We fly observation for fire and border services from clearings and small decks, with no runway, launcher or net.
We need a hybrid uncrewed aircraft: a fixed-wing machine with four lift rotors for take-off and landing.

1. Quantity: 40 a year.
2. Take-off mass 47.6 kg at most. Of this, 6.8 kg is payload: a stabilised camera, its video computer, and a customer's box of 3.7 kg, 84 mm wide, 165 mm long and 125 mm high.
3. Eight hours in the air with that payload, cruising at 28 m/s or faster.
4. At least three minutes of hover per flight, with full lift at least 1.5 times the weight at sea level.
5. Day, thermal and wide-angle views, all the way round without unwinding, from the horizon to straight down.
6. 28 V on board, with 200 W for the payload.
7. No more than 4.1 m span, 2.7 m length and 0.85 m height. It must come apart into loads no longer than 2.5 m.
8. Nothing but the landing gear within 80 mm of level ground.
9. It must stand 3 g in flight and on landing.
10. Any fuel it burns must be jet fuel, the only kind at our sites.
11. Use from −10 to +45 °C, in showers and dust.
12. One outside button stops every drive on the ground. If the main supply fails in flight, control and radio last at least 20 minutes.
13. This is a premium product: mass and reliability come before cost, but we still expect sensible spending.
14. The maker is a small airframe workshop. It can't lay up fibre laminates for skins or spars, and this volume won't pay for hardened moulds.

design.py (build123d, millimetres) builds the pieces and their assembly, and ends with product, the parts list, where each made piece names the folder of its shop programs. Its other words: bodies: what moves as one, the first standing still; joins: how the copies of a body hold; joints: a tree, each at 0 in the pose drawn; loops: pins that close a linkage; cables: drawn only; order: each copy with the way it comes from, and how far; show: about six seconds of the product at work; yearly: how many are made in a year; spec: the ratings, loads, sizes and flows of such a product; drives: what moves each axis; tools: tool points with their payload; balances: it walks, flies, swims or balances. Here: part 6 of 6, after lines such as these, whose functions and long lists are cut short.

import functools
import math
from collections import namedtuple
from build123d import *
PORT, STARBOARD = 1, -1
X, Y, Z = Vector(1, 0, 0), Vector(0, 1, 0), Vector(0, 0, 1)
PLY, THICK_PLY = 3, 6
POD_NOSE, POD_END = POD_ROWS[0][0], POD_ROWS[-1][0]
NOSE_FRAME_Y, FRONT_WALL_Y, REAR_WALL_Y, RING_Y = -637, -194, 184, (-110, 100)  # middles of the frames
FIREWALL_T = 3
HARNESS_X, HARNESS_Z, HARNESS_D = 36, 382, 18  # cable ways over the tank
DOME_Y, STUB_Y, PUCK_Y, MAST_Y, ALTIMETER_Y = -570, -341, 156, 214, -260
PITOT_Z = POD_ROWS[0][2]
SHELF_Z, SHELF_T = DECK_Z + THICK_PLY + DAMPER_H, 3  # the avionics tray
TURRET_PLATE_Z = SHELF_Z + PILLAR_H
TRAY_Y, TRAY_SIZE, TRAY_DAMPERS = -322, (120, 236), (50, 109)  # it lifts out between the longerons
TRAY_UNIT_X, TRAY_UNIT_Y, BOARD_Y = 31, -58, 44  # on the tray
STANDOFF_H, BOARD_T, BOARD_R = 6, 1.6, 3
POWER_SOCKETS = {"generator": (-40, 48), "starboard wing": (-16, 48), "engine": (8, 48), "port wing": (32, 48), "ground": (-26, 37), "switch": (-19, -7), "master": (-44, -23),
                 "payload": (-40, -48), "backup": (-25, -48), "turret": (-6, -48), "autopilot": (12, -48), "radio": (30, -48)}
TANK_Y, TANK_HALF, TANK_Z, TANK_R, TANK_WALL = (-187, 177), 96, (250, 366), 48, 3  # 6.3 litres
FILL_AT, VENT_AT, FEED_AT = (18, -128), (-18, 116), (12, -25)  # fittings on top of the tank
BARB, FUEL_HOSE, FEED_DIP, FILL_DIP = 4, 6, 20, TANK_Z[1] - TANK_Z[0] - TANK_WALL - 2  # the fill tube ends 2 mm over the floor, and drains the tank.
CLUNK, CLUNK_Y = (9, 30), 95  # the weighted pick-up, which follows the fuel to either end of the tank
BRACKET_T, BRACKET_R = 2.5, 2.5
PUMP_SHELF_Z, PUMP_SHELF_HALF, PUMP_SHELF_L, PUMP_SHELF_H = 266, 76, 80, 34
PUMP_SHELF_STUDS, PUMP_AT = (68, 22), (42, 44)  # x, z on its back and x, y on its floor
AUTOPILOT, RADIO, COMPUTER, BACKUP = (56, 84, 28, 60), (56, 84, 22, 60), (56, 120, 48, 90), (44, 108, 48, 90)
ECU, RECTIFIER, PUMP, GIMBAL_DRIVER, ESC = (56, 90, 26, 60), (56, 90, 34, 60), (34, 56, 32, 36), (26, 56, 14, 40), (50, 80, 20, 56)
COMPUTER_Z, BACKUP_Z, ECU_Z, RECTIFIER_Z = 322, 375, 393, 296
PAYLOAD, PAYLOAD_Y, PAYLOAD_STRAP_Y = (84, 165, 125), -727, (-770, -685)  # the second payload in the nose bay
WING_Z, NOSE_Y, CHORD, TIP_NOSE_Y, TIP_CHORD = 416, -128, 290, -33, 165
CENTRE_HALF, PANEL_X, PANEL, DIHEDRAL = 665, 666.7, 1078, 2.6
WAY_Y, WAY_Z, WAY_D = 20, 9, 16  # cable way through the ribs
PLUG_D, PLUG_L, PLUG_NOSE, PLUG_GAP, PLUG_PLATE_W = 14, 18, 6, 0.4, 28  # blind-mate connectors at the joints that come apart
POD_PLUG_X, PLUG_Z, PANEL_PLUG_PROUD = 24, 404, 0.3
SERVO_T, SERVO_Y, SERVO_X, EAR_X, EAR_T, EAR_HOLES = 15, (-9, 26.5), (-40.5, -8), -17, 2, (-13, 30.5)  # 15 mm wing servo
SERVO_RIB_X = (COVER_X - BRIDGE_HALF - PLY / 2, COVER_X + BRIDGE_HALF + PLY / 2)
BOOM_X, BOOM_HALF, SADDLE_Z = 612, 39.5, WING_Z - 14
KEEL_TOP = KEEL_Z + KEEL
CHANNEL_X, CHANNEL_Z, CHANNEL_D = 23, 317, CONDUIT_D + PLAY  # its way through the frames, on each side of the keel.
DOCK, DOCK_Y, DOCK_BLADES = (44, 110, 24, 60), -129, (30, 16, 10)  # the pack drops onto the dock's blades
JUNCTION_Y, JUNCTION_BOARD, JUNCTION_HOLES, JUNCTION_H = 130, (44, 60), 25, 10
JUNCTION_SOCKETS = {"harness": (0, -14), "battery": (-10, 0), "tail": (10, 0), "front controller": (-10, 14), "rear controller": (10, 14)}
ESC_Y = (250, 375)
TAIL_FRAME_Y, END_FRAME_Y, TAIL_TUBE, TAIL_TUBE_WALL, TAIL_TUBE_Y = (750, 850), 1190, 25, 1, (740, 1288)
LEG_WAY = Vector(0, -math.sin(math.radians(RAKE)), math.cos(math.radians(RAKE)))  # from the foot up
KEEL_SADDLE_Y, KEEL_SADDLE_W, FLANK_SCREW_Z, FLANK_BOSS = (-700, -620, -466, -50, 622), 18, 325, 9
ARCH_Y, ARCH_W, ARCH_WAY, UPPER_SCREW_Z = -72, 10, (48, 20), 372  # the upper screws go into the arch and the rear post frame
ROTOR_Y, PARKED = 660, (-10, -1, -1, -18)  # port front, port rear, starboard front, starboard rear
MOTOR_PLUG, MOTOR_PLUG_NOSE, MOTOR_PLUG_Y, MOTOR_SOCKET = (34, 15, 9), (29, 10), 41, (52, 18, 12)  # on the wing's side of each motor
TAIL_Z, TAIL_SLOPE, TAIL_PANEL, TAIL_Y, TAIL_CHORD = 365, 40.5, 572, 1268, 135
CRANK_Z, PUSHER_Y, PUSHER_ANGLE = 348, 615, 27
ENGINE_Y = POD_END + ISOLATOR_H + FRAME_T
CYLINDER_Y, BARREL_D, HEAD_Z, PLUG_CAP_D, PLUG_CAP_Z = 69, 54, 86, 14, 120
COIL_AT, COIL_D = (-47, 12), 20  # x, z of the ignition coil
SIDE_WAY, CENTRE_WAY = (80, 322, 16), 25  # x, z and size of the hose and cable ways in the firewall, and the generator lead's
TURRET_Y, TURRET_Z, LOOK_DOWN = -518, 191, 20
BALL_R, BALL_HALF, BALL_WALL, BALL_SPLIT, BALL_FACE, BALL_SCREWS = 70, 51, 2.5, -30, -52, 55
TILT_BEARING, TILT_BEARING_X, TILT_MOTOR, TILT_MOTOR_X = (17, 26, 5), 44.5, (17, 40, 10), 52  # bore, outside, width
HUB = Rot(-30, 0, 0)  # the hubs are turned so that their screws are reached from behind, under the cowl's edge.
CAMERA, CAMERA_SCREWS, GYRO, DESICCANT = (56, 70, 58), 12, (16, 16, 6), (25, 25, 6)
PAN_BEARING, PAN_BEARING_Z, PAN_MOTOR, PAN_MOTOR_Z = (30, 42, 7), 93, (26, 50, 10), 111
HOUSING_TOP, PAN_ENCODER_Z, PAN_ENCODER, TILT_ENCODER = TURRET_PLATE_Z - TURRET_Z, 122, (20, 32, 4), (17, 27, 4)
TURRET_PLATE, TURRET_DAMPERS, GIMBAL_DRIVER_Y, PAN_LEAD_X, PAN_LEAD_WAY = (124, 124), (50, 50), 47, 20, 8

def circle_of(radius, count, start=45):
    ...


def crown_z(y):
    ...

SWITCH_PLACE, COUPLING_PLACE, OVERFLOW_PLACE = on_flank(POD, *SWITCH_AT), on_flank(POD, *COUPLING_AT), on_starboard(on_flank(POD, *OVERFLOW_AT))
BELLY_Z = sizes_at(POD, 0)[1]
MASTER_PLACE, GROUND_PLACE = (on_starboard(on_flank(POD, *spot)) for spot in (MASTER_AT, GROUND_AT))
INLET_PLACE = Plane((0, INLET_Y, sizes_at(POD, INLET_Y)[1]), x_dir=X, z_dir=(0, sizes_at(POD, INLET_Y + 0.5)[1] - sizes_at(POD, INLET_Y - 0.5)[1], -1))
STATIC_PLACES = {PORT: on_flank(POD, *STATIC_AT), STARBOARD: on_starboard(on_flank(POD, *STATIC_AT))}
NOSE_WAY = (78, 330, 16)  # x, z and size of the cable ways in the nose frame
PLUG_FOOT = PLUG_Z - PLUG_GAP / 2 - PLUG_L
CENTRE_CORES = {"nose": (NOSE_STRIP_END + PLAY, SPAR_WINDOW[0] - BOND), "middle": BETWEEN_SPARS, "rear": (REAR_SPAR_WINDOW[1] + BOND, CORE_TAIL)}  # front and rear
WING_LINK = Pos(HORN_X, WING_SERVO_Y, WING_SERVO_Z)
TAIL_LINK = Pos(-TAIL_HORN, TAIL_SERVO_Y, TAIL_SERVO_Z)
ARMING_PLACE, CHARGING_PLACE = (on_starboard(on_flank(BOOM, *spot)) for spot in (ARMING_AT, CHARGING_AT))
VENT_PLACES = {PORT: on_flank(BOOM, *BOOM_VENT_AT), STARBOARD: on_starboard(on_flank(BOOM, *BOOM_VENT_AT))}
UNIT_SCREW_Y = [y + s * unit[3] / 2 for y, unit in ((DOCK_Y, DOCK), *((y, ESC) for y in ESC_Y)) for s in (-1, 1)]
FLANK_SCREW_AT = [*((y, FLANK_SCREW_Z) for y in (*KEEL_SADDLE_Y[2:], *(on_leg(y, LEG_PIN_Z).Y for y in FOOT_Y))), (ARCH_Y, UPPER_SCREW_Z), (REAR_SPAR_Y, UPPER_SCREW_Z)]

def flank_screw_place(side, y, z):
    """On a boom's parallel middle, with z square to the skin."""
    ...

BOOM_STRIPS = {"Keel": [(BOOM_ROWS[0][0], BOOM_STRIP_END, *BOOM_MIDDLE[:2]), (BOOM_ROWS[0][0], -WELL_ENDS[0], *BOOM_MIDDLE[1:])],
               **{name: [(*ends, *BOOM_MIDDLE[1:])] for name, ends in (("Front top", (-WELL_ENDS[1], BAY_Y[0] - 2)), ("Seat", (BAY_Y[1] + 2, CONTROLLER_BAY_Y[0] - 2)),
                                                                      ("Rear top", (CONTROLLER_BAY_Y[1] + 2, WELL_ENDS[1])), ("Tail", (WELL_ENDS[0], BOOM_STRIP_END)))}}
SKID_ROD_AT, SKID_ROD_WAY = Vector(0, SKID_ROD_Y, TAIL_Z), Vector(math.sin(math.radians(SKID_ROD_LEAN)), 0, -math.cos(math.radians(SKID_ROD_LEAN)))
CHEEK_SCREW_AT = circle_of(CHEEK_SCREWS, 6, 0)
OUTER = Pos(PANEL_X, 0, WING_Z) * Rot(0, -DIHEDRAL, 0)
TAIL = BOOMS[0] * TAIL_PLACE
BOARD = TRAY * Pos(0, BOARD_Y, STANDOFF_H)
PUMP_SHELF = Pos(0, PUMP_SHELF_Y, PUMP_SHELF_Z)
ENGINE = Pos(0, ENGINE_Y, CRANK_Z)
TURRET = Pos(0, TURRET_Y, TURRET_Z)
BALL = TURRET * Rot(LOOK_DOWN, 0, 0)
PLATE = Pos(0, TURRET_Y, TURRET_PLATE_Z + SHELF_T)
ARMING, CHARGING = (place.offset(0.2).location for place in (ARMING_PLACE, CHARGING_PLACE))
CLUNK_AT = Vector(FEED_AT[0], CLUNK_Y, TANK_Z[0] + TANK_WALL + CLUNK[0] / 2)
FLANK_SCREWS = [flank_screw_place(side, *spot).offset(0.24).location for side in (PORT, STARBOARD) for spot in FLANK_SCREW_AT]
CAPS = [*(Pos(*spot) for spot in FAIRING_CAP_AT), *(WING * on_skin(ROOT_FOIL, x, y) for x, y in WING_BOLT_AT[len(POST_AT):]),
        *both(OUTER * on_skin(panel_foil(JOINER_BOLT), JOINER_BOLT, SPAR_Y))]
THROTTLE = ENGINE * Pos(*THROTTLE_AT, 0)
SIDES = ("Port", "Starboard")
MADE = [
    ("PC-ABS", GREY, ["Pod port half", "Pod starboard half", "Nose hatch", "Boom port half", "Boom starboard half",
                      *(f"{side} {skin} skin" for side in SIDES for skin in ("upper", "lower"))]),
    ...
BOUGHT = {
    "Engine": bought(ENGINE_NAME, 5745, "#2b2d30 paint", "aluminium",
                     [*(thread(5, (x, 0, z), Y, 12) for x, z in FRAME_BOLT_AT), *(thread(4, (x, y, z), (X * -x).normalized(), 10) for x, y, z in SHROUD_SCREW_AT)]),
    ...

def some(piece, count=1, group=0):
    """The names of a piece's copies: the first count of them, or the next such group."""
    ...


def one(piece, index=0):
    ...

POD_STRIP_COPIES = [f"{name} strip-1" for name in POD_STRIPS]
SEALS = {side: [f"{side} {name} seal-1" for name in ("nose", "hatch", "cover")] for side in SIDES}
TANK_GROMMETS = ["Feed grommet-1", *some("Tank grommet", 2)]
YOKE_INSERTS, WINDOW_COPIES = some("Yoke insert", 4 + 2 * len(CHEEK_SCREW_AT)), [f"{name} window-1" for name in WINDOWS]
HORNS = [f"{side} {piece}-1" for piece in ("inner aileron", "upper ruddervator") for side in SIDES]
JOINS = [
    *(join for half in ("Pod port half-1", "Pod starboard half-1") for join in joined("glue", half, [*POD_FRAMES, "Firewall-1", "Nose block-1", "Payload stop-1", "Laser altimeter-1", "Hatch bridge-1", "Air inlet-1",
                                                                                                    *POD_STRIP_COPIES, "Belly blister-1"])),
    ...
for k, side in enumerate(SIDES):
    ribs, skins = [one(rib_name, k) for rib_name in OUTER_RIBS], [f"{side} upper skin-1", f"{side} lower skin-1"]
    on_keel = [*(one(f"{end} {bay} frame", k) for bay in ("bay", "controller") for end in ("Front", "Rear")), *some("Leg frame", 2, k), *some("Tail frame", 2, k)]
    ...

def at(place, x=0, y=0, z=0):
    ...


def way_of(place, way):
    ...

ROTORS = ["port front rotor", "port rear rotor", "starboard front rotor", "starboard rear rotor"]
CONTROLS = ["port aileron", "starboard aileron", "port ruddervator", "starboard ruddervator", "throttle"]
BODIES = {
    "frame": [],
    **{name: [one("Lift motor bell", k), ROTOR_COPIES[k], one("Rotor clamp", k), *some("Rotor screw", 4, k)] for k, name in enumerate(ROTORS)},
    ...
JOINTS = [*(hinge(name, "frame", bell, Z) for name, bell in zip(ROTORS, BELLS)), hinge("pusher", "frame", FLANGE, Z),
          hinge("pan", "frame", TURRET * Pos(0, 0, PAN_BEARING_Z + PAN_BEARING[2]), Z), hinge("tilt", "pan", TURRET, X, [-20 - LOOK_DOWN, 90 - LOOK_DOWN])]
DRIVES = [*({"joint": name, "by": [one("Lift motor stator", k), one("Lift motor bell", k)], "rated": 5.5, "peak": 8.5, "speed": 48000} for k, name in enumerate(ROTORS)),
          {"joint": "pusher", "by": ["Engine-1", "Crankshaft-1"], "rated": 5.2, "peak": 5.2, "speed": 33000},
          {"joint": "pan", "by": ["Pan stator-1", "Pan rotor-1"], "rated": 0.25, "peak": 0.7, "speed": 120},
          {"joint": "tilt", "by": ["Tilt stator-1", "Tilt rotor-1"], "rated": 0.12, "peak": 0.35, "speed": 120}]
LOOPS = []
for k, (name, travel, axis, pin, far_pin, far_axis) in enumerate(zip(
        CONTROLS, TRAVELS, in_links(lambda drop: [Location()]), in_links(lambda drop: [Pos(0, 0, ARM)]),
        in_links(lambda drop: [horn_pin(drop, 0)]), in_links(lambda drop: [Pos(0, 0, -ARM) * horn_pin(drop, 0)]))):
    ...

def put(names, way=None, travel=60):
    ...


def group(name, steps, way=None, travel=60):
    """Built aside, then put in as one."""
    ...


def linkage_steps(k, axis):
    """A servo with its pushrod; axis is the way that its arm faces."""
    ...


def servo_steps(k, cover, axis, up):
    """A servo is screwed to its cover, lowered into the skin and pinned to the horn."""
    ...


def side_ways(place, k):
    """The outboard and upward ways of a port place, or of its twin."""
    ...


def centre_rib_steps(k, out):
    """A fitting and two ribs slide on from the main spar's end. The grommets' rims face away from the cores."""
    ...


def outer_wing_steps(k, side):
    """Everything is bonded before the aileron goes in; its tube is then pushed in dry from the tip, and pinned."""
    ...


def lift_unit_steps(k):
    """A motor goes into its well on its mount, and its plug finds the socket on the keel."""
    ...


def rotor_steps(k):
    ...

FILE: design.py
def boom_steps(k, side):
    """The motors' sockets and leads are laid on the open keel, and the shell is bonded shut round them. What may need service goes in by the hatches and wells."""
    out, legs, frames, posts = X * (-1 if k else 1), some("Leg frame", 2, k), some("Tail frame", 2, k), some("Post frame", 2, k)
    flank_screws = list(zip(some("Flank screw", len(FLANK_SCREWS), k), ((hand, z) for hand in (PORT, STARBOARD) for _, z in FLANK_SCREW_AT)))
    return [put(f"{side} keel-1"), put(posts[0], -Y, 700), put(one("Rear bay frame", k), -Y, 600), put(one("Front bay frame", k), -Y, 220), put(legs[0], -Y, 200),
            put(posts[1], Y, 820), put(one("Front controller frame", k), Y, 800), put(one("Rear controller frame", k), Y, 440), put(legs[1], Y, 380),
            put(frames[0], Y, 130), put(frames[1], Y, 30), *(put(some("Keel saddle", len(KEEL_SADDLE_Y), 2 * k + n), way, 30) for n, way in enumerate((X, -X))),
            put(one("Tail tube", k), Y, 140), put(one("End frame", k), Y, 120),
            put(one("Tail socket", k), Y, 25), put([one("Battery tray", k), *some("Bay insert", 4, k), *some("Spacer", 2, k), *some("Motor socket", 2, k)], Z, 80), put(some("Spacer screw", 2, k), -Z),
            put(some("Conduit", 2, k), -Y, 820), put(one("Boom plug plate", k), Z, 35),
            *group(f"{side} boom's port half", [put(one("Boom port half", k)), put([one(f"{name} strip", k) for name in BOOM_STRIPS], -X, 30), put(one("Seat arch", k), -X)], X, 90),
            put(one("Boom starboard half", k), -X),
            *(put([name for name, row in flank_screws if row == (hand, z)], flank_screw_place(hand, 0, z).z_dir, 15) for hand in (PORT, STARBOARD) for z in (FLANK_SCREW_Z, UPPER_SCREW_Z)),
            put([*some("Boom post", 4, k), one("Wing plug", k + 2)], Z, 35),
            *(put(vent, place.z_dir, 20) for vent, place in zip(some("Boom vent", 2, k), VENT_PLACES.values())),
            put(one("Arming plug", k), ARMING_PLACE.z_dir, 25), put(one("Charge socket", k), CHARGING_PLACE.z_dir, 25),
            {"put": [one("Battery dock", k)], "path": [[0, 0, 2.5], [0, -85, 0], [0, 0, 80]]},
            put(some("Speed controller", 2, k), Z, 80), put(some("Controller screw", len(UNIT_SCREW_Y), k), -Z), put(one("Junction board", k), Z, 70), put(some("Board screw", 2, k + 2), Z, 70),
            *lift_unit_steps(2 * k), *lift_unit_steps(2 * k + 1), put(some("Mount screw", 4, k), -Z),
            *(step for n in (2 * k, 2 * k + 1) for step in group(f"leg {n + 1}", [put(one("Leg", n)), put(one("Foot", n), -LEG_WAY, 25)], -LEG_WAY, 90)),
            put(some("Leg pin", 2, k), out, 80), put(some("Leg nut", 2, k), -out, 20),
            put(one("Lift battery", k), Z, 90), {"put": some("Battery strap", 2, k), "in_place": "tied"},
            *(step for bay in ("Battery", "Controller") for step in group(f"{side} {bay.lower()} hatch", [put(one(f"{bay} hatch", k)), put(one(f"{bay} gasket", k), -Z, 40)], Z)),
            put(some("Bay screw", 4, k), Z, 40),
            *([] if k else [put("Static wick-1", -Z, 20)])]


def tail_panel_steps(k, side):
    down, up = side_ways(TAIL, k)
    return [put(f"{side} tail panel-1"), put(some("Cover insert", 2, k + 2), up, 15), put(one("Tail spar", k), down, 330),
            put(f"{side} tail root-1", down, 260), *group(f"{side} tail horn half", [put(HORNS[k + 2]), put(one("Horn insert", k + 2), down, 10)], Y),
            put(one("Lower ruddervator", k), Y), put(one("Ruddervator rod", k), -down, 550), put(some("Hinge pin", 2, k + 2), -up, 20),
            *servo_steps(k + 2, f"{side} tail servo cover-1", down, up),
            put(one("Tail plug", k), -Y, 115), put(one("Static wick", k + 1), Z, 20), *([] if k else [put("Tail rod-1", SKID_ROD_WAY, 20)])]


AHEAD = Vector(way_of(BALL, -Y))
TURRET_STEPS = [
    put("Turret yoke-1"), put(YOKE_INSERTS[:4], Z, 10), put(YOKE_INSERTS[4:-len(CHEEK_SCREW_AT)], X, 15), put(YOKE_INSERTS[-len(CHEEK_SCREW_AT):], -X, 15),
    *group("ball", [put("Ball back-1"), put(some("Ball insert", 2), AHEAD, 10), put("Ball gasket-1", AHEAD, 10),
                    *group("camera", [put("Camera-1"), put("Rate gyro-1", way_of(BALL, Z), 10), put("Desiccant-1", way_of(BALL, -Z), 10)], AHEAD, 70), put(some("Camera screw", 2), -AHEAD, 50),
                    *group("ball front", [put("Ball front-1"), put(WINDOW_COPIES, AHEAD, 25)], AHEAD, 50), put(some("Ball screw", 2), AHEAD, 30)], -Z, 160),
    put("Tilt cup-1", X, 35), put("Tilt cup-2", -X, 35),
    # Each bearing is pressed on its axle by the inner ring, on the bench; the pair then slides into the cup, and the axle turns until its screw finds it.
    # The cups' glue sets only after that, so that both bearings lie in one line.
    *(step for k, out in enumerate((X, -X))
      for step in group(f"tilt axle {k + 1}", [put(one("Tilt axle", k)), put([one("Tilt bearing outer ring", k), one("Tilt bearing inner ring", k)], -out, 25)], out, 50)),
    put(some("Axle screw", 2), way_of(BALL * HUB, Y), 70),
    put("Tilt rotor-1", X, 30), put("Tilt stator-1", X, 30), put("Tilt encoder ring-1", -X, 30), put("Tilt encoder reader-1", -X, 30), put("Axle bush-1", -X, 35),
    *(step for k, out in enumerate((X, -X)) for step in (put(one("Cheek cover", k), out, 20), put(some("Cheek screw", len(CHEEK_SCREW_AT), k), out, 20))),
    put("Pan shaft-1", Z, 20), put(some("Pan flange screw", 4), Z, 20),
    *group("pan housing", [put("Pan housing-1"), *(put([one("Pan bearing outer ring", k), one("Pan bearing inner ring", k)], Z, 50) for k in range(2))], Z, 50),
    put("Pan circlip-1", Z, 40), put("Pan rotor-1", Z, 30), put("Pan stator-1", Z, 30), put("Pan encoder ring-1", Z, 20),
]
ENGINE_STEPS = [
    put("Engine frame-1"), put("Throttle bracket-1", Y, 20), put(some("Bracket screw", 2), Y, 20), put(["Engine-1", "Crankshaft-1", "Throttle lever-1"], Y, 120),
    put(some("Engine screw", 4), -Y, 25), *group("throttle servo", linkage_steps(4, X), X), put([*some("Servo screw", 2, 4), "Horn pin-5"], X, 20),
    put("Cooling shroud-1", Z, 80), put(some("Shroud screw", 2), X, 20), put(some("Shroud screw", 2, 1), -X, 20),
]
ORDER = [
    put("Tank ring-1"), put(some("Longeron", 2), Y, 560), put("Tank ring-2", Y, 280), put(some("Pod post", 4), Z, 20), put(some("Post screw", 4), -Z, 30),
    put("Pod plug plate-1", Z, 35), put(some("Wing plug", 2), Z, 20),
    put(some("Tank band", 2), Y, 15), put("Fuel tank-1", Y, 560), put(TANK_GROMMETS, Z, 15),
    # The clunk's hose is clamped to it and to the feed fitting on the bench, and all three go in through the feed's grommet.
    {"put": ["Fuel clunk-1"], "turn": {"at": list(CLUNK_AT), "axis": [1, 0, 0], "angle": 90}, "path": [[0, FEED_AT[1] - CLUNK_Y, 0], [0, 0, 130]]},
    put(["Feed fitting-1", "Tank fitting-1"], Z, 30), put("Fill fitting-1", Z, 130),
    *group("front wall", [put("Front tank wall-1"), put("Tank pad-1", Y, 10)], -Y, 470),
    *group("rear wall", [put("Rear tank wall-1"), put([*some("Shelf stud", 2), "Tank pad-2"], -Y, 25), put("Pump shelf-1", Y, 20), put(some("Shelf nut", 2), Y, 15), put("Fuel pump-1", Z),
                         put(some("Pump screw", 2), -Z, 20)], Y, 200),
    put("Deck-1", -Y, 20),
    *group("nose frame", [put("Nose frame-1"), put(["Payload computer-1", "Backup battery-1"], Y, 20), put(some("Nose unit screw", 4), -Y, 20)], -Y, 70),
    put("Payload shelf-1", -Y, 20), put("Payload stop-1", -Y, 20),
    *group("firewall", [put("Firewall-1"), put([*some("Engine isolator", 4), *some("Side grommet", 2), "Centre grommet-1"], Y, 25), put(some("Isolator nut", 4), -Y, 20), put(["Engine controller-1", "Generator regulator-1"], -Y, 20),
                        put(some("Firewall unit screw", 4), Y, 20)], Y), put(some("Firewall screw", 2), Y, 25),
    put([*some("Turret pillar", 4), *some("Damper", 4), "Turret snubber-1"], Z, 15), put(some("Deck nut", 8), -Z, 15), put(some("Turret damper", 4), Z, 15),
    *group("turret plate", [put("Turret plate-1"), put("Pan encoder reader-1", -Z, 15), put(["Gimbal driver-1", *some("Turret grommet", 2)], Z, 20), put(some("Driver screw", 2), -Z, 20)], Z, 130),
    put(some("Damper nut", 4), Z, 130),
    *group("port half", [put("Pod port half-1"), *(put(strip_name, -X, 130) for strip_name in SEALS["Port"]), put(POD_STRIP_COPIES, -X, 30)], X, 130), put("Nose block-1", -X, 60),
    *group("hatch bridge", [put("Hatch bridge-1"), put("Latch insert-1", Z, 10)], -X, 60),
    *group("starboard half", [put("Pod starboard half-1"), *(put(strip_name, X, 130) for strip_name in SEALS["Starboard"])], -X, 130),
    put(["Belly blister-1", "Belly mast-1"], -Z, 60), put("Mast nut-1", Z, 20), *(put(port, place.z_dir, 20) for port, place in zip(some("Static port", 2), STATIC_PLACES.values())),
    *group("avionics", [put("Avionics tray-1"), put(["Autopilot-1", "Radio-1", *some("Standoff", 4)], Z, 20), put(some("Tray unit screw", 4), -Z, 20),
                        put("Power board-1", Z, 20), put(some("Board screw", 4), Z, 20)], Z, 130), put(some("Damper nut", 4, 1), Z, 130),
    put("Airspeed probe-1", -Y, 40), put("Laser altimeter-1", -Z, 40), put("Stop switch-1", SWITCH_PLACE.z_dir, 30), put("Fuel coupling-1", COUPLING_PLACE.z_dir, 30),
    put("Tank vent-1", OVERFLOW_PLACE.z_dir, 20), put("Master switch-1", MASTER_PLACE.z_dir, 30), put("Ground socket-1", GROUND_PLACE.z_dir, 30), put("Air inlet-1", INLET_PLACE.z_dir, 20),
    *group("turret", TURRET_STEPS, -Z, 110), put(some("Housing screw", 4), Z, 20), put(["Slip ring body-1", "Slip ring rotor-1"], Z), put(some("Slip ring screw", 2), Z, 20),
    *group("engine", ENGINE_STEPS, Y), *({"put": some("Engine nut", 2, k), "path": [[0, 15, 0], [0, 0, z]]} for k, z in enumerate((100, -100))),
    *group("centre wing", [put("Main spar-1"), *centre_rib_steps(0, X), *centre_rib_steps(1, -X),
                           put("End rib-1", X, 20), put("End rib-2", -X, 20), put("Rear spar-1", X, 2 * CENTRE_HALF + 10), put(some("Rear spar sleeve", 4), Z, 20),
                           put([core for name in CENTRE_CORES for core in some(f"Centre {name} core", 2)], Z, 50),
                           put("Panel socket-1", X, 30), put("Panel socket-2", -X, 30), put(some("Wing plug plate", 4), -Z, 20),
                           put("Nose strip-1", -Y, 20), put("Centre lower skin-1", -Z), put("Edge strip-1", Z, 20), put("Centre upper skin-1", Z), put("Wing saddle-1", -Z), put("Wing fairing-1", Z), put("Puck antenna-1", Z, 20),
                           put(some("Wing socket", 4), -Z, 25)], Z),
    put(some("Pod bolt", 4), Z, 80),
    *(step for k, side in enumerate(SIDES) for step in (*group(f"{side} outer wing", outer_wing_steps(k, side), X * (-1 if k else 1), 220), *group(f"{side} boom", boom_steps(k, side), -Z),
                                                        put([*some("Main spar bolt", 2, k), *some("Rear spar bolt", 2, k)], Z, 80))),
    *(put(cap, way_of(place, Z), 40) for cap, place in zip(some("Bolt cap", len(CAPS)), CAPS)),
    *group("tail", [put("Tail top-1"), put("Top rod-1", X, 340), put("Top pin-1", X, 20), put("Top pin-2", -X, 20),
                    *(step for k, side in enumerate(SIDES) for step in group(f"{side} tail panel", tail_panel_steps(k, side), X * (-1 if k else 1), 40)), put(some("Top screw", 2), Z, 20)], Y, 110),
    put("Tail bolt-1", X), put("Tail nut-1", -X, 20), put("Tail bolt-2", -X), put("Tail nut-2", X, 20),
    put("Second payload-1", Z, 130), {"put": some("Payload strap", 2), "in_place": "tied"},
    *group("hatch", [put("Nose hatch-1"), put(["Front hoop-1", "Rear hoop-1", "Hatch boss-1"], -Z, 110), put(["Navigation antenna-1", "Stub antenna-1"], Z, 20)], Z, 120),
    put("Rear cover-1", Z, 100), put([*some("Hatch screw", 8), "Latch screw-1"], Z, 110),
    *(step for k in range(4) for step in rotor_steps(k)),
    put("Pusher propeller-1", Y, 30), put("Pusher clamp-1", Y, 20), put(some("Pusher screw", 4), Y, 50),
]


# ---------------------------------------------------------------- Cables and hoses

def cable(d, points, finish="black rubber", bodies=("frame",)):
    """A run along straight lines between points, with round corners. The last of bodies carries all further points."""
    points = [Vector(*p) for p in points]
    ways = [(b - a).normalized() for a, b in zip(points, points[1:])]
    body = lambda k: bodies[min(k, len(bodies) - 1)]
    through = [[body(0), list(points[0]), list(ways[0])]]
    for k in range(1, len(points) - 1):
        room = min((points[k] - points[n]).length * (0.9 if n in (0, len(points) - 1) else 0.48) for n in (k - 1, k + 1))
        reach = min(max(4.5 * d * math.tan(math.radians(ways[k - 1].get_angle(ways[k])) / 2), 2 * d), room)
        through += [[body(k), list(points[k] - ways[k - 1] * reach), list(ways[k - 1])], [body(k), list(points[k] + ways[k] * reach), list(ways[k])]]
    return {"d": d, "finish": finish, "through": [*through, [body(len(points)), list(points[-1]), list(ways[-1])]]}


def socket(name, rise):
    """Up from a socket of the power board."""
    x, y = POWER_SOCKETS[name]
    return [at(BOARD, x, y, BOARD_T), at(BOARD, x, y, BOARD_T + rise)]


def over_tank(x, end, dz=0):
    """Through the frames' ways, from ahead of the tank aft to end."""
    return [(x, FRONT_WALL_Y - 22, HARNESS_Z + dz), (x, end, HARNESS_Z + dz)]


def nose_way(dx, dz):
    """Forward through the nose frame, on the port side."""
    return [(NOSE_WAY[0] + dx, NOSE_FRAME_Y + y, NOSE_WAY[1] + dz) for y in (40, -30)]


def side_cables(side):
    """The wing, boom and tail cables of one side. Both booms are wired alike."""
    turn = lambda points: [(side * x, y, z) for x, y, z in points]
    boom = lambda *points: [(side * BOOM_X + x, y, z) for x, y, z in points]
    channel = lambda x, *stations: [(x * CHANNEL_X, y, CHANNEL_Z - 3) for y in stations]
    wing = "port wing" if side == PORT else "starboard wing"
    dock_y, case_z, lead_z, tap_z = DOCK_Y + DOCK[1] / 2, KEEL_TOP + ESC[2] / 2, KEEL_TOP + MOTOR_SOCKET[2] / 2 + 1, PLUG_Z + 17.6
    tail_z, tail_y = TAIL_Z + 7, TAIL_TUBE_Y[1]

    def junction(name, rise):
        x, y = JUNCTION_SOCKETS[name]
        return boom(*((x, JUNCTION_Y + y, KEEL_TOP + JUNCTION_H + BOARD_T + z) for z in (0, rise)))

    def power_leads(hand, controller_y):
        """The dock's own leads run past the junction board on one hand, and plug into a controller's front end. Unplugged there, they slide out with the dock."""
        end = controller_y - ESC[1] / 2 + 1.5
        return [cable(7, boom((hand * x0, dock_y, 345), (hand * x0, -50, 345), (hand * x1, 20, 364), (hand * x1, end - 42, 365), (hand * x2, end, case_z + 2)), colour)
                for x0, x1, x2, colour in ((14, 23, 14, "red rubber"), (6, 15.5, 6, "black rubber"))]

    def motor_leads(controller_y, way, bend, stations):
        """Three phases of 10 mm2 in the starboard way and the sensor's lead in the port one, from a controller's plugs to a motor's socket. way is -1 for the front motor."""
        start, face = controller_y + way * (ESC[1] / 2 - 1.5), way * (ROTOR_Y - MOTOR_PLUG_Y - MOTOR_SOCKET[1] / 2)
        runs = [(6.5, x, -CHANNEL_X + dx, CHANNEL_Z + dz, -18 + dx, lead_z + dz) for x, (dx, dz) in zip((-1, -15, -8), circle_of(3.8, 3, 75))]
        return [cable(d, boom((x, start, case_z), (x, start + way * 12, case_z), (x_way, bend, case_z - 3), *((x_way, y, z_way) for y in stations), (x_end, face - way * 10, z_end), (x_end, face, z_end)))
                for d, x, x_way, z_way, x_end, z_end in (*runs, (2.5, 8, CHANNEL_X, CHANNEL_Z + 3, 18, lead_z))]

    def flank_lead(fitting, x_way):
        """One of the dock's own leads, which plugs into a fitting under the controller hatch."""
        x, y, z = at(fitting, z=-16)
        return cable(3, boom((x, y, z), (x + 7, y, z), (x + 7, y - 14, z - 5), (x_way, 94, 344), (x_way, 70, 339), (x_way, -30, 339), (x_way / 2, -60, 336), (x_way / 2, dock_y, 336)))

    return [
        cable(5, [*socket(wing, 62), *over_tank(side * (HARNESS_X + 2), -70, 2), *turn([(POD_PLUG_X, WAY_Y - 28, 375), (POD_PLUG_X, WAY_Y, PLUG_FOOT)])]),
        cable(5, turn([(POD_PLUG_X + PLUG_D / 2 - 1, WAY_Y, tap_z), *((x, WAY_Y, WING_Z + WAY_Z) for x in (80, BOOM_X - 60)), (BOOM_X - PLUG_D / 2 + 1, WAY_Y, tap_z)])),
        cable(3, turn([(BOOM_X + PLUG_D / 2 - 1, WAY_Y, tap_z), (CENTRE_HALF + PLUG_GAP - PLUG_L, WAY_Y, WING_Z + WAY_Z)])),
        cable(3, turn([at(OUTER, PLUG_L - PANEL_PLUG_PROUD, WAY_Y, WAY_Z), at(OUTER, 120, WAY_Y, 7), at(OUTER, SERVO_RIB_X[0] + 5, WAY_Y, 7), at(OUTER * WING_LINK, SERVO_X[0], -5, 0)])),
        cable(5, [*boom((0, WAY_Y, PLUG_FOOT), (0, WAY_Y, 367)), *junction("harness", 26)[::-1]]),
        *power_leads(PORT, ESC_Y[0]), *power_leads(STARBOARD, ESC_Y[1]), flank_lead(ARMING, -24), flank_lead(CHARGING, -20),
        cable(3, [*junction("battery", 18), *boom((-7, 95, 357), (0, 50, 349), (0, dock_y, 349))]),
        cable(2.5, [*junction("front controller", 30), *boom((-5, ESC_Y[0] - 50, 368), (-5, ESC_Y[0] - 30, KEEL_TOP + ESC[2]))]),
        cable(2.5, [*junction("rear controller", 36), *boom((0, ESC_Y[1] - 60, 374), (0, ESC_Y[1] - 30, KEEL_TOP + ESC[2]))]),
        *motor_leads(ESC_Y[0], -1, 172, (125, -573)), *motor_leads(ESC_Y[1], 1, 475, (505, 560)),
        cable(2.5, [*junction("tail", 14), *boom((31, 150, 352), (31, 185, 325), *channel(1, 230, 695), (14, 712, 345), (0, 728, TAIL_Z), (0, 1180, tail_z), (0, tail_y - PLUG_L, tail_z))]),
        cable(2.5, turn([(BOOM_X, tail_y + PLUG_GAP + PLUG_L, tail_z), (BOOM_X, 1315, tail_z), at(TAIL, -30, 70, 0), at(TAIL, -120, 81, 0),
                         at(TAIL * TAIL_LINK, -34, 41, 0), at(TAIL * TAIL_LINK, -34, SERVO_Y[1], 0)])),
    ]


def in_turret(*points):
    return [at(TURRET, *p) for p in points]


HOSE = "clear"
WAY_X, WAY_HEIGHT = SIDE_WAY[:2]
TRAY_TOP, UNIT_Y, CASE_Y = SHELF_Z + SHELF_T, TRAY_Y + TRAY_UNIT_Y, POD_END - FIREWALL_T
AUTOPILOT_TOP, RADIO_TOP = (TRAY_TOP + unit[2] for unit in (AUTOPILOT, RADIO))
DRIVER_TOP = TURRET_PLATE_Z + SHELF_T + GIMBAL_DRIVER[2]
NOSE_UNIT_Y, COMPUTER_END = NOSE_FRAME_Y + (THICK_PLY + COMPUTER[2]) / 2, 1.5 - COMPUTER[1] / 2
AUTOPILOT_FACE, SLIP_END, YOKE_WAY = UNIT_Y - AUTOPILOT[1] / 2 + 1.5, HOUSING_TOP + SHELF_T - 33, BALL_R + 6
CABLES = [
    cable(5, [(0, ENGINE_Y - 4, CRANK_Z), (0, CASE_Y - 20, CRANK_Z), (0, CASE_Y - 20, RECTIFIER_Z + RECTIFIER[0] / 2)]),
    cable(6, [*socket("generator", 60), *over_tank(-HARNESS_X + 3.5, 230, -2), (-20, 285, RECTIFIER_Z), (-21, CASE_Y - RECTIFIER[2], RECTIFIER_Z)]),
    cable(4, [*socket("engine", 56), *over_tank(HARNESS_X - 4, 230), (14, 290, ECU_Z), (14, CASE_Y - ECU[2], ECU_Z)]),
    cable(5, [(-28, CASE_Y - ECU[2], ECU_Z), (-28, 300, ECU_Z - 20), (2 - WAY_X, 300, WAY_HEIGHT + 2), (2 - WAY_X, ENGINE_Y + 57, WAY_HEIGHT + 2), (-40, ENGINE_Y + 62, CRANK_Z - 13)]),
    cable(5, [at(ENGINE, x, CYLINDER_Y, z) for x, z in ((-PLUG_CAP_D / 2, PLUG_CAP_Z - 5), (-56, PLUG_CAP_Z - 3), (COIL_AT[0] - 3, COIL_AT[1] + COIL_D / 2))], "#5a2a30 rubber"),  # ignition
    cable(2.5, [at(THROTTLE, -33, 15, -SERVO_T / 2), at(THROTTLE, -33, 15, -22), (WAY_X + 2, ENGINE_Y + 32, WAY_HEIGHT + 3), (WAY_X + 2, 320, WAY_HEIGHT + 3), (28, 305, ECU_Z - 14), (28, CASE_Y - ECU[2], ECU_Z - 14)]),
    cable(3, [(0, CASE_Y - ECU[2], ECU_Z - 14), (0, 300, ECU_Z - 14), (PUMP_AT[0], 250, 330), at(PUMP_SHELF, PUMP_AT[0], 63, BRACKET_T + PUMP[2])]),
    cable(FUEL_HOSE, [(FEED_AT[0], FEED_AT[1] + 16, HARNESS_Z), (FEED_AT[0], 45, HARNESS_Z), (3, 85, HARNESS_Z), (3, 215, HARNESS_Z), (PUMP_AT[0], 215, 330), at(PUMP_SHELF, PUMP_AT[0], 28, BRACKET_T + PUMP[2])], HOSE),
    cable(FUEL_HOSE, [at(PUMP_SHELF, PUMP_AT[0], PUMP_AT[1] + PUMP[1] / 2 - 1.5, 16), (PUMP_AT[0], 285, 282), (WAY_X - 1, 325, WAY_HEIGHT - 2), (WAY_X - 1, ENGINE_Y + 47, WAY_HEIGHT - 2), (74, ENGINE_Y + 75.5, 316)], HOSE),
    cable(FUEL_HOSE, [(VENT_AT[0], VENT_AT[1] + 16, HARNESS_Z), (VENT_AT[0], 148, HARNESS_Z), (-3, 172, HARNESS_Z), (-3, 255, HARNESS_Z), (-50, 287, 300), at(OVERFLOW_PLACE.location, z=-13.9)], HOSE),
    cable(FUEL_HOSE, [at(COUPLING_PLACE.location, z=-19.8), (45, -311, 362), (0, -240, HARNESS_Z + 3), (0, -183, HARNESS_Z + 3), (FILL_AT[0], -160, HARNESS_Z), (FILL_AT[0], FILL_AT[1] - 16, HARNESS_Z)], HOSE),
    cable(FUEL_HOSE, [(*FEED_AT, TANK_Z[1] - FEED_DIP), (*FEED_AT, 310), (FEED_AT[0], CLUNK_Y - 45, CLUNK_AT.Z), CLUNK_AT]),  # limp FKM hose of 4 mm bore inside the tank
    cable(5, [*socket("master", 44), (-65, -320, 358), at(MASTER_PLACE.location, z=-19.8)]),
    cable(6, [*socket("ground", 40), (-62, -266, 358), at(GROUND_PLACE.location, z=-19.8)]),
    cable(5, [(COMPUTER_END, NOSE_UNIT_Y + 14, COMPUTER_Z - 4), (-76, NOSE_UNIT_Y + 28, 322), (-73, -446, 325), (-TRAY_UNIT_X, -445, 322), (-TRAY_UNIT_X, UNIT_Y - RADIO[1] / 2 + 1.5, 320)], "blue rubber"),  # video
    cable(1.5, [at(BALL, 0, GYRO[1] / 2, CAMERA[2] / 2 + 4), at(BALL, 0, 18, CAMERA[2] / 2 + 7), at(BALL, 0, 26, CAMERA[2] / 2)], bodies=("tilt",)),
    cable(5, [*socket("backup", 48), (60, -440, 364), (74, NOSE_UNIT_Y + 12, 362), (BACKUP[1] / 2 - 1.5, NOSE_UNIT_Y, BACKUP_Z - 11)]),
    cable(5, [*socket("payload", 40), (-70, -440, 356), (-84, NOSE_UNIT_Y + 12, 312), (COMPUTER_END, NOSE_UNIT_Y, COMPUTER_Z - 14)]),
    cable(4, [(-21, TURRET_Y + GIMBAL_DRIVER_Y, DRIVER_TOP), (-21, TURRET_Y + GIMBAL_DRIVER_Y, DRIVER_TOP + 24), (-78, NOSE_UNIT_Y + 20, 340), (COMPUTER_END, NOSE_UNIT_Y + 8, COMPUTER_Z + 6)]),
    cable(4, [(COMPUTER_END, NOSE_UNIT_Y, COMPUTER_Z + 14), *((-NOSE_WAY[0], y, NOSE_WAY[1]) for y in (NOSE_UNIT_Y - 4, -660)), (-PAYLOAD[0] / 2, -668, NOSE_WAY[1])]),
    cable(4, [*socket("turret", 52), (21, -420, 367), (21, TURRET_Y + GIMBAL_DRIVER_Y, DRIVER_TOP + 28), (21, TURRET_Y + GIMBAL_DRIVER_Y, DRIVER_TOP)]),
    cable(5, [*socket("switch", 54), (62, -440, 368), *nose_way(2, -3), (52, -765, 331), at(SWITCH_PLACE.location, z=-19.8)]),
    cable(3, [(0, POD_NOSE + 27, PITOT_Z), (0, -872, PITOT_Z), (50, -820, 352), *nose_way(-2, 3.5)[::-1], (74, -450, 326), (TRAY_UNIT_X, -449, 325), (TRAY_UNIT_X, AUTOPILOT_FACE, 325)], HOSE),  # total pressure
    *(cable(3, [at(place.location, z=-11), at(place.location, z=-32), (side * 72, -446, 340), (TRAY_UNIT_X + side * 12, -446, 332), (TRAY_UNIT_X + side * 12, AUTOPILOT_FACE, 325)], HOSE)
      for side, place in STATIC_PLACES.items()),  # static pressure from both flanks, so that sideslip cancels
    cable(4, [*socket("autopilot", 44), (32, UNIT_Y + 20, 361), (32, UNIT_Y + 20, AUTOPILOT_TOP)]),
    cable(3, [*socket("radio", 36), (-18, UNIT_Y + 25, 353), (-18, UNIT_Y + 25, RADIO_TOP)]),
    cable(2.5, [(25, UNIT_Y - 30, AUTOPILOT_TOP), (25, UNIT_Y - 30, 400), (0, DOME_Y, 440), (0, DOME_Y, crown_z(DOME_Y) - 11.7)]),

    cable(2.5, [(-25, UNIT_Y - 10, RADIO_TOP), (-25, UNIT_Y - 10, 390), (0, STUB_Y, 425), (0, STUB_Y, crown_z(STUB_Y) - 10)]),
    cable(2.5, [(-39, UNIT_Y, RADIO_TOP), (-39, UNIT_Y, 372), *over_tank(-3, 214, -5), (0, MAST_Y, 320), (0, MAST_Y, PUMP_SHELF_Z + 12)]),
    cable(2, [(39, UNIT_Y, AUTOPILOT_TOP), (39, UNIT_Y, 376), *over_tank(3, 173, -5), (0, 173, 442), (0, PUCK_Y, 442), (0, PUCK_Y, crown_z(PUCK_Y) - 11.5)]),
    cable(2.5, [(0, ALTIMETER_Y, BELLY_Z + 23.9), (0, ALTIMETER_Y, 298), (88, ALTIMETER_Y, 298), (88, -340, 356), (53, UNIT_Y, 356), (53, UNIT_Y, AUTOPILOT_TOP)]),
    cable(4, [(0, TURRET_Y + GIMBAL_DRIVER_Y, DRIVER_TOP), (0, TURRET_Y + GIMBAL_DRIVER_Y, DRIVER_TOP + 22), (0, TURRET_Y, DRIVER_TOP + 22), at(PLATE, z=3)]),
    *(cable(2.5, [(x * 0.35, TURRET_Y + GIMBAL_DRIVER_Y, DRIVER_TOP), (x * 0.35, TURRET_Y + GIMBAL_DRIVER_Y, DRIVER_TOP + 15), (x, TURRET_Y, DRIVER_TOP + 15), (x, TURRET_Y, TURRET_Z + z)])
      for x, z in ((PAN_LEAD_X, HOUSING_TOP), (-PAN_LEAD_X, PAN_MOTOR_Z + PAN_MOTOR[2]))),
    cable(2, in_turret((1.5, 0, SLIP_END), (1.5, 0, YOKE_WAY), (60.8, 0, YOKE_WAY), (60.8, 0, TILT_MOTOR[1] / 2)), bodies=("pan",)),
    cable(1.5, in_turret((-1, 2, SLIP_END), (-1, 2, YOKE_WAY), (-61, 2, YOKE_WAY), (-61, 2, 17), (-59, 15.5, 6)), bodies=("pan",)),
    cable(2, in_turret((-1, -1.5, SLIP_END), (-1, -1.5, YOKE_WAY), (-61, -1.5, YOKE_WAY), (-61, -1.5, 21), (-69.5, 0, 9), (-68, 0, 0), (-45, 0, 0), (-CAMERA[0] / 2, 0, 0)), bodies=("pan",) * 6 + ("tilt",)),
    *side_cables(PORT), *side_cables(STARBOARD),
]


def spinning(turns, pusher):
    """Diagonal rotors turn alike."""
    return {**{name: 360 * turns * hand for name, hand in zip(ROTORS, (-1, 1, 1, -1))}, "pusher": -360 * pusher}


def deflected(roll, pitch, throttle):
    return {f"{name} servo": angle for name, angle in zip(CONTROLS, (roll, -roll, pitch, pitch, throttle))}


product = {
    "name": "Hybrid quadrotor observation aircraft, 3.7 m span",
    "yearly": 40,
    "pieces": {**{name: {"folder": name.lower().replace(" ", "_"), "material": material, "finish": finish} for material, finish, names in MADE for name in names}, **BOUGHT},
    "bodies": BODIES,
    "joins": JOINS,
    "joints": JOINTS,
    "loops": LOOPS,
    "drives": DRIVES,
    "tools": [{"on": "Deck-1", "at": [0, TURRET_Y, TURRET_Z], "payload_kg": 6.8}],  # the turret, its computer and the second payload together
    "balances": True,  # it flies
    "order": ORDER,
    # Lift rail, one in each boom: 52 V, 100 A in the hover and 300 A peak, from the lift battery through the dock's fuse and switch, by a red and a black lead to each
    #   of two 180 A speed controllers, and by three 10 mm2 leads from each to its motor's socket. A thin lead brings the rotor's position back, so that the controller parks it.
    #   The dock's switch needs the arming plug, and closes when its run line is live. From take-off to landing the autopilot also latches it over the bus, so that a broken
    #   run line can't stop the rotors; on the ground the stop switch opens it, and clears a latch that was left on.
    # Main rail: 28 V, 18 A from the generator's regulator or the ground socket. Fused branches feed the payload computer and through it the second payload (200 W),
    #   the backup battery's charger, and through the wing harness each dock's charger. It dies with the generator, which sheds these loads.
    # Essential rail: 6 A at most, by two ways that share no fuse and no contact: from the main rail through a fuse, one pole of the master switch and an ideal diode, and from the
    #   22 V backup battery through its own fuse, the other pole and three 8 A diodes. Nothing hangs on it without a fuse of 3 A or less. It feeds the autopilot, the radio
    #   and the drive rail; the battery carries it for half an hour. Every black cable of these rails holds both its leads.
    # Drive rail: 5 A from the essential rail through both poles of the stop switch. Each with its own fuse, it feeds the engine controller with its pump, injector, ignition and
    #   throttle servo, the two servo converters, the turret, and a run line to each dock through the wing harness and a junction board. So the stop switch cuts every drive.
    #   When pressed, its first pole feeds a 1 kHz source on the power board instead, by a third lead in its cable. Rail and source reach each run line through diodes, so that
    #   neither feeds the other, and a live rail hides a false signal.
    # Servo rails, one for each side: 7.4 V, 5 A from the power board, with a 3 A fuse and a wire of the wing harness for each servo: to the aileron's, and through the junction
    #   board to the tail's.
    # Autopilot rail: 5 V, 2 A from the power board, and a fused 28 V reserve. The autopilot reads the probe's total pressure, both static ports, the laser altimeter and both navigation
    #   antennas, and commands the servos, speed controllers and engine controller over a bus that the power board shares out. The radio has the stub and mast antennas.
    # Turret: 28 V, 3 A from the power board to the gimbal driver, which runs the pan motor and encoder directly, and the tilt motor, its encoder, the camera and the
    #   rate gyro on the camera through the slip ring. A lead takes the video on to the payload computer, and the blue Ethernet lead from there to the radio.
    #   By that lead and the radio's bus the computer also tells the autopilot whether the second payload or the ballast block is plugged in.
    "cables": CABLES,
    "show": [
        {"move": {**deflected(20, 25, -40), "pusher": -360}, "seconds": 0.8},
        {"move": {**deflected(-20, -25, -20), "pusher": -720}, "seconds": 0.8},
        {"move": {**deflected(0, 0, 0), **spinning(6, 4), "tilt": 70}, "seconds": 1.6, "steady": True},
        {"move": {**deflected(0, -10, 40), **spinning(9, 8), "tilt": -30, "pan": -60}, "seconds": 1.2, "steady": True},
        {"move": {**deflected(12, 0, 20), "pusher": -360 * 14, "tilt": 25, "pan": 180}, "seconds": 1.8, "steady": True},
    ],
    "spec": {"grams": 47600, "size": [3700, 2390, 745], "volts": 28,
             "flows": [{"of": "kerosene", "bar": 0.05, "in": [FILL_AT[0], FILL_AT[1] - 14, HARNESS_Z], "out": [FEED_AT[0], FEED_AT[1] + 14, HARNESS_Z], "bore": 2.5}]},
}
